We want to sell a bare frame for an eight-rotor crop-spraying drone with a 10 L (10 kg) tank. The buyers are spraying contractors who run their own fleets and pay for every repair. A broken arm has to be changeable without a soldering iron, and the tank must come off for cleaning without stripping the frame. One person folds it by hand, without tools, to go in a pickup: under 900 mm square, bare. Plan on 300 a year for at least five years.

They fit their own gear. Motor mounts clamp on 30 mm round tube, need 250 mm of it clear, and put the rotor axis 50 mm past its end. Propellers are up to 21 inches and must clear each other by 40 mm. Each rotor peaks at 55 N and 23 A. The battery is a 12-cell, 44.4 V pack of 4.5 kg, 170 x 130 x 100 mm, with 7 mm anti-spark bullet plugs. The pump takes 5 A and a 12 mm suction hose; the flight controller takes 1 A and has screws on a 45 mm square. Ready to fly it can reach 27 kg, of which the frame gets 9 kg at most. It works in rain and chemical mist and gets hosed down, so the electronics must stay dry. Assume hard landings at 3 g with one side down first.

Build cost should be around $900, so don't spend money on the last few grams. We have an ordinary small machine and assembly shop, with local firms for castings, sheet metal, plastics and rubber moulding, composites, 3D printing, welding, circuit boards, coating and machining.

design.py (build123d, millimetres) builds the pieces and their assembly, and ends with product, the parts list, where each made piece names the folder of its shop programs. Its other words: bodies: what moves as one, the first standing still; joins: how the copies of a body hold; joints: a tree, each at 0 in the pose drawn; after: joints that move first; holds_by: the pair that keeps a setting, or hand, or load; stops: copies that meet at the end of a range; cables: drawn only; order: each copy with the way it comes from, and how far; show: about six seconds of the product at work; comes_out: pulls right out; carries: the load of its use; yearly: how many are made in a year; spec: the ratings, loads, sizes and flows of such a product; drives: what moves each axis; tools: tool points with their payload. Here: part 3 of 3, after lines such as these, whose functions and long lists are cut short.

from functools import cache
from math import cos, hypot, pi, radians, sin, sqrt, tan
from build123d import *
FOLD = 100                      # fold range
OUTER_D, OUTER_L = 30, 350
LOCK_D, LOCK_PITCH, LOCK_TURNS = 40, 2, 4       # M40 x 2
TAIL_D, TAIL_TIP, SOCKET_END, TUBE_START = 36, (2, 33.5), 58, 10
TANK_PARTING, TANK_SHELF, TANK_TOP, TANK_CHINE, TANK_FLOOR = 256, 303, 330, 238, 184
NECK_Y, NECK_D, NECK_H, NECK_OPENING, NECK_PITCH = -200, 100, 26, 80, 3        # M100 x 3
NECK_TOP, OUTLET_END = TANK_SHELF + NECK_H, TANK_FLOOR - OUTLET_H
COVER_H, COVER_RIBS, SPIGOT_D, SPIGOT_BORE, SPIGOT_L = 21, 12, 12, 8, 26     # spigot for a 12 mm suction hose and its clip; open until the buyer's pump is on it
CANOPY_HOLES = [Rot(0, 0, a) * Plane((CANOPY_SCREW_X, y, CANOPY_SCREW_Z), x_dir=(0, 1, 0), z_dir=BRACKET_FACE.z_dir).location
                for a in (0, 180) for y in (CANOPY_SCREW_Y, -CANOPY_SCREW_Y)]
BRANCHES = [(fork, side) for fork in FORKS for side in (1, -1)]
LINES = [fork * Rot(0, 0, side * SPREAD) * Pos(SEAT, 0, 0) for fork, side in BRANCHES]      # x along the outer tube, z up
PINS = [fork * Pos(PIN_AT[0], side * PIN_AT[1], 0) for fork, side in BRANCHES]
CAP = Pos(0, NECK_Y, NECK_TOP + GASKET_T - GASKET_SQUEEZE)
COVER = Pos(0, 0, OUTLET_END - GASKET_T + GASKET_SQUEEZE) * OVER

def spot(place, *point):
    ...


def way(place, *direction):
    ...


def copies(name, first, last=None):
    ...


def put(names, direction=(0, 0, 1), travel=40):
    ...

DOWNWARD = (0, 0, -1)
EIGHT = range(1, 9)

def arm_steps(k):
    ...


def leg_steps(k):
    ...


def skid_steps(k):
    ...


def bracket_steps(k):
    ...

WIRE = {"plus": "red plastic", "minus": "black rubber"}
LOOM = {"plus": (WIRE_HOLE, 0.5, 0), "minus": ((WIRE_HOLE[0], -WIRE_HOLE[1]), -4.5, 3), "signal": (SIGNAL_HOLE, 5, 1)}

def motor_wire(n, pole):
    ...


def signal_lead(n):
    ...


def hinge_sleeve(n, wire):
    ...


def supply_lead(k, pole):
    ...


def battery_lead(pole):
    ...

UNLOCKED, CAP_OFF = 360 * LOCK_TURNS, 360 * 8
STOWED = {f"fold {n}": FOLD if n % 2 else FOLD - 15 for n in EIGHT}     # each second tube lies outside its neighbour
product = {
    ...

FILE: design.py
    "joins": [
        *[[f"{name}-{k}", f"Main tube-{k}", "clamp"] for name in ("Inner clamp", "Root clamp") for k in range(1, 5)],
        *[[f"{name}-{k}", f"Hinge socket-{(k + 1) // 2}", join] for name, join in (("Hinge bush", "press"), ("Friction pad", "glue")) for k in range(1, 17)],
        *[join for n in EIGHT for join in ([f"Board socket-{n}", "Distribution board-1", "solder"], [f"Arm plug-{n}", f"Board socket-{n}", "press"])],
        *[[f"Outer tube-{n}", f"Hinge socket-{n}", "glue"] for n in EIGHT],
        *[[f"Circlip-{n}", f"Hinge socket-{n}", "snap"] for n in EIGHT],
        *[[f"Tank insert-{n}", "Tank-1", "press"] for n in EIGHT],
        ["Filler ring-1", "Tank-1", "weld"], ["Outlet ring-1", "Tank-1", "weld"], ["Vent valve-1", "Filler cap-1", "press"],
        *[join for k in range(1, 5) for join in (
            [f"Main tube-{k}", f"Fork-{k}", "glue"], [f"Wire clamp-{k}", f"Main tube-{k}", "press"],
            [f"Leg seal-{k}", "Lower shell-1", "glue"], [f"Leg-{k}", f"Skid tee-{k}", "glue"],
            [f"Tank collar-{k}", f"Leg-{k}", "clamp"], [f"Skid sleeve-{k}", f"Skid-{(k + 1) // 2}", "glue"],
            [f"Skid plug-{k}", f"Skid-{(k + 1) // 2}", "press"], [f"Clinch nut-{k}", f"Canopy bracket-{(k + 1) // 2}", "press"])],
        *[[f"{name}-{k}", "Canopy-1", "glue"] for name in ("Side cord", "End cord") for k in (1, 2)],
        ["Breather patch-1", "Lower shell-1", "glue"],
        ["Cap seal-1", "Filler cap-1", "press"], ["Vent stopper-1", "Filler cap-1", "press"],
        ["Outlet seal-1", "Outlet cover-1", "press"], ["Strainer-1", "Outlet cover-1", "press"],
    ],
    "joints": [
        # The collar locks an open arm; unlocked, the arm stays where it is put, by the friction of its two pads on the cheeks
        *[{"name": f"fold {n}", "type": "hinge", "on": "frame", "moves": f"outer arm {n}", "at": spot(PINS[n - 1], 0, 0, 0),
           "axis": [0, 0, BRANCHES[n - 1][1]], "range": [0, FOLD], "after": {f"lock {n}": UNLOCKED}, "holds_by": [f"Friction pad-{2 * n}", f"Fork-{(n + 1) // 2}"]} for n in EIGHT],
        *[{"name": f"lock {n}", "type": "screw", "on": f"outer arm {n}", "moves": f"collar {n}", "at": spot(LINES[n - 1], 0, 0, 0),
           "axis": way(LINES[n - 1], 1, 0, 0), "pitch": LOCK_PITCH, "range": [0, UNLOCKED], "holds_by": [f"Collar O-ring-{n}", f"Lock collar-{n}"]} for n in EIGHT],
        {"name": "cap", "type": "screw", "on": "frame", "moves": "cap", "at": spot(CAP, 0, 0, 0), "axis": [0, 0, 1], "pitch": NECK_PITCH,
         "range": [0, CAP_OFF], "comes_out": True},
    ],
    "stops": [stop for n in EIGHT for stop in (
        {"joint": f"fold {n}", "at": 0, "between": [f"Hinge socket-{n}", f"Fork-{(n + 1) // 2}"]},
        {"joint": f"fold {n}", "at": FOLD, "between": [f"Hinge socket-{n}", f"Fork-{(n + 1) // 2}"]},
        {"joint": f"lock {n}", "at": 0, "between": [f"Lock collar-{n}", f"Fork-{(n + 1) // 2}"]},
        {"joint": f"lock {n}", "at": UNLOCKED, "between": [f"Lock collar-{n}", f"Circlip-{n}"]})],
    "cables": [*[motor_wire(n, pole) for n in EIGHT for pole in WIRE], *[signal_lead(n) for n in EIGHT], *[hinge_sleeve(n, wire) for n in EIGHT for wire in LOOM],
               *[battery_lead(pole) for pole in WIRE], *[supply_lead(k, pole) for k in (0, 1) for pole in WIRE]],
    # The board gets its sockets and leads on the bench, and each arm its wires and plugs; in the hub they are only plugged together.
    # The clamps' lower screws are drawn tight once the tubes have lined the clamps up.
    "order": [
        {"put": ["Lower plate-1"]}, put(copies("Spacer", 1, 4)), put(copies("Spacer screw", 9, 12), DOWNWARD, 15),
        {"group": "board", "steps": [{"put": ["Distribution board-1"]}, put(copies("Board socket", 1, 8), travel=15)]},
        put("@board"), put(copies("Spacer screw", 1, 4)),
        put([*copies("Inner clamp", 1, 4), *copies("Root clamp", 1, 4), *copies("Standoff", 1, 4)], travel=60), put(copies("Plate screw", 1, 20), DOWNWARD, 15),
        *[step for k in range(1, 5) for step in arm_steps(k)],
        put(copies("Root screw", 1, 4), DOWNWARD, 15), put(copies("Pinch screw", 1, 8)), put(copies("Arm plug", 1, 8)),
        *[put(f"{name}-{n}", way(LINES[n - 1], 1, 0, 0), 60) for n in EIGHT for name in ("Motor plug", "Signal pin plug")],
        {"group": "top", "steps": [{"put": ["Upper plate-1"]}, put(copies("Spacer", 5, 8)), put(copies("Spacer screw", 13, 16), DOWNWARD, 15),
                                   put(copies("Standoff", 5, 20), DOWNWARD), put(copies("Plate screw", 37, 52))]},
        put("@top", travel=60), put(copies("Plate screw", 21, 36)), put(copies("Root screw", 5, 8)), put(copies("Supply plug", 1, 2)),
        put("Electronics deck-1"), put(copies("Spacer screw", 5, 8)), put(copies("Signal plug", 1, 8)),
        *bracket_steps(1), *bracket_steps(2), put(copies("Post screw", 5, 8)),
        {"group": "pan", "steps": [{"put": ["Lower shell-1"]}, put("Lead grommet-1", DOWNWARD, 15), put("Lead gland-1"), put("Gland nut-1", DOWNWARD, 15),
                                   put(["Breather patch-1", *copies("Leg seal", 1, 4)], travel=60)]},
        put("@pan", DOWNWARD, 70), put(copies("Shell washer", 1, 4), DOWNWARD), put(copies("Post screw", 1, 4), DOWNWARD),
        put(["Red battery plug-1", "Black battery plug-1"], DOWNWARD),
        put(copies("Leg socket", 1, 4), DOWNWARD), put(copies("Leg socket screw", 1, 12), DOWNWARD, 60),
        {"group": "hood", "steps": [{"put": ["Canopy-1"]}, put([*copies("Side cord", 1, 2), *copies("End cord", 1, 2)], DOWNWARD, 15)]},
        put("@hood", travel=80),
        *[put(name, way(CANOPY_HOLES[k - 1], 0, 0, 1), 15) for k in range(1, 5) for name in (f"Shell washer-{4 + k}", f"Canopy screw-{k}")],
        *[step for k in range(1, 5) for step in leg_steps(k)], *skid_steps(1), *skid_steps(2),
        {"group": "outlet", "steps": [{"put": ["Outlet cover-1"]}, put("Outlet seal-1", travel=20), put("Strainer-1", travel=20)]},
        {"group": "tank", "steps": [{"put": ["Tank-1"]}, put("Filler ring-1"), put("Outlet ring-1", DOWNWARD), put(copies("Tank insert", 1, 4), DOWNWARD, 15),
                                    put(copies("Tank insert", 5, 8), travel=15), put("@outlet", DOWNWARD, 50), put("Battery plate-1"),
                                    put(copies("Battery plate washer", 1, 4)), put(copies("Battery plate screw", 1, 4))]},
        put("@tank", (0, -1, 0), 400), put(copies("Tank screw", 1, 4), DOWNWARD),
        {"group": "lid", "steps": [{"put": ["Filler cap-1"]}, put("Cap seal-1", DOWNWARD, 30), put("Vent valve-1", travel=25), put("Vent stopper-1", travel=15)]},
        put("@lid", travel=35),
    ],
    "show": [
        {"move": {f"lock {n}": UNLOCKED for n in EIGHT}, "seconds": 1},
        {"move": {name: angle for name, angle in STOWED.items() if angle == FOLD}, "seconds": 1},
        {"move": {name: angle for name, angle in STOWED.items() if angle < FOLD}, "seconds": 1},
        {"move": {name: 0 for name, angle in STOWED.items() if angle < FOLD}, "seconds": 0.8},
        {"move": {name: 0 for name, angle in STOWED.items() if angle == FOLD}, "seconds": 0.8},
        {"move": {f"lock {n}": 0 for n in EIGHT}, "seconds": 0.8},
        {"move": {"cap": CAP_OFF}, "seconds": 0.6}, {"move": {"cap": 0}, "seconds": 0.6},
    ],
    "drives": [],       # sold without motors: all joints are moved by hand
    "tools": [{"on": "Tank-1", "at": [0, 0, TANK_PARTING], "payload_kg": 10}],       # the middle of the tank's load
    "carries": [{"on": ["Tank-1"], "newtons": 100}, {"on": ["Battery plate-1"], "newtons": 45}],      # 10 L of spray, and the pack
    "spec": {
        "size": [1350, 1350, 580],
        "grams": 8500,
        "volts": 44.4, "use": "outdoor, wet, vehicle",
        # Peak thrust of the two rotors of one fork; the four arms are alike
        "loads": [{"on": f"Outer tube-{n}", "newtons": 55, "way": [0, 0, 1], "at": spot(LINES[n - 1], TUBE_START + OUTER_L, 0, 0)} for n in (1, 2)],
        "flows": [{"of": "water", "bar": 0.02, "in": [0, NECK_Y, NECK_TOP - 10], "out": spot(COVER, 0, 0, SPIGOT_L), "bore": 7}],
    },
}
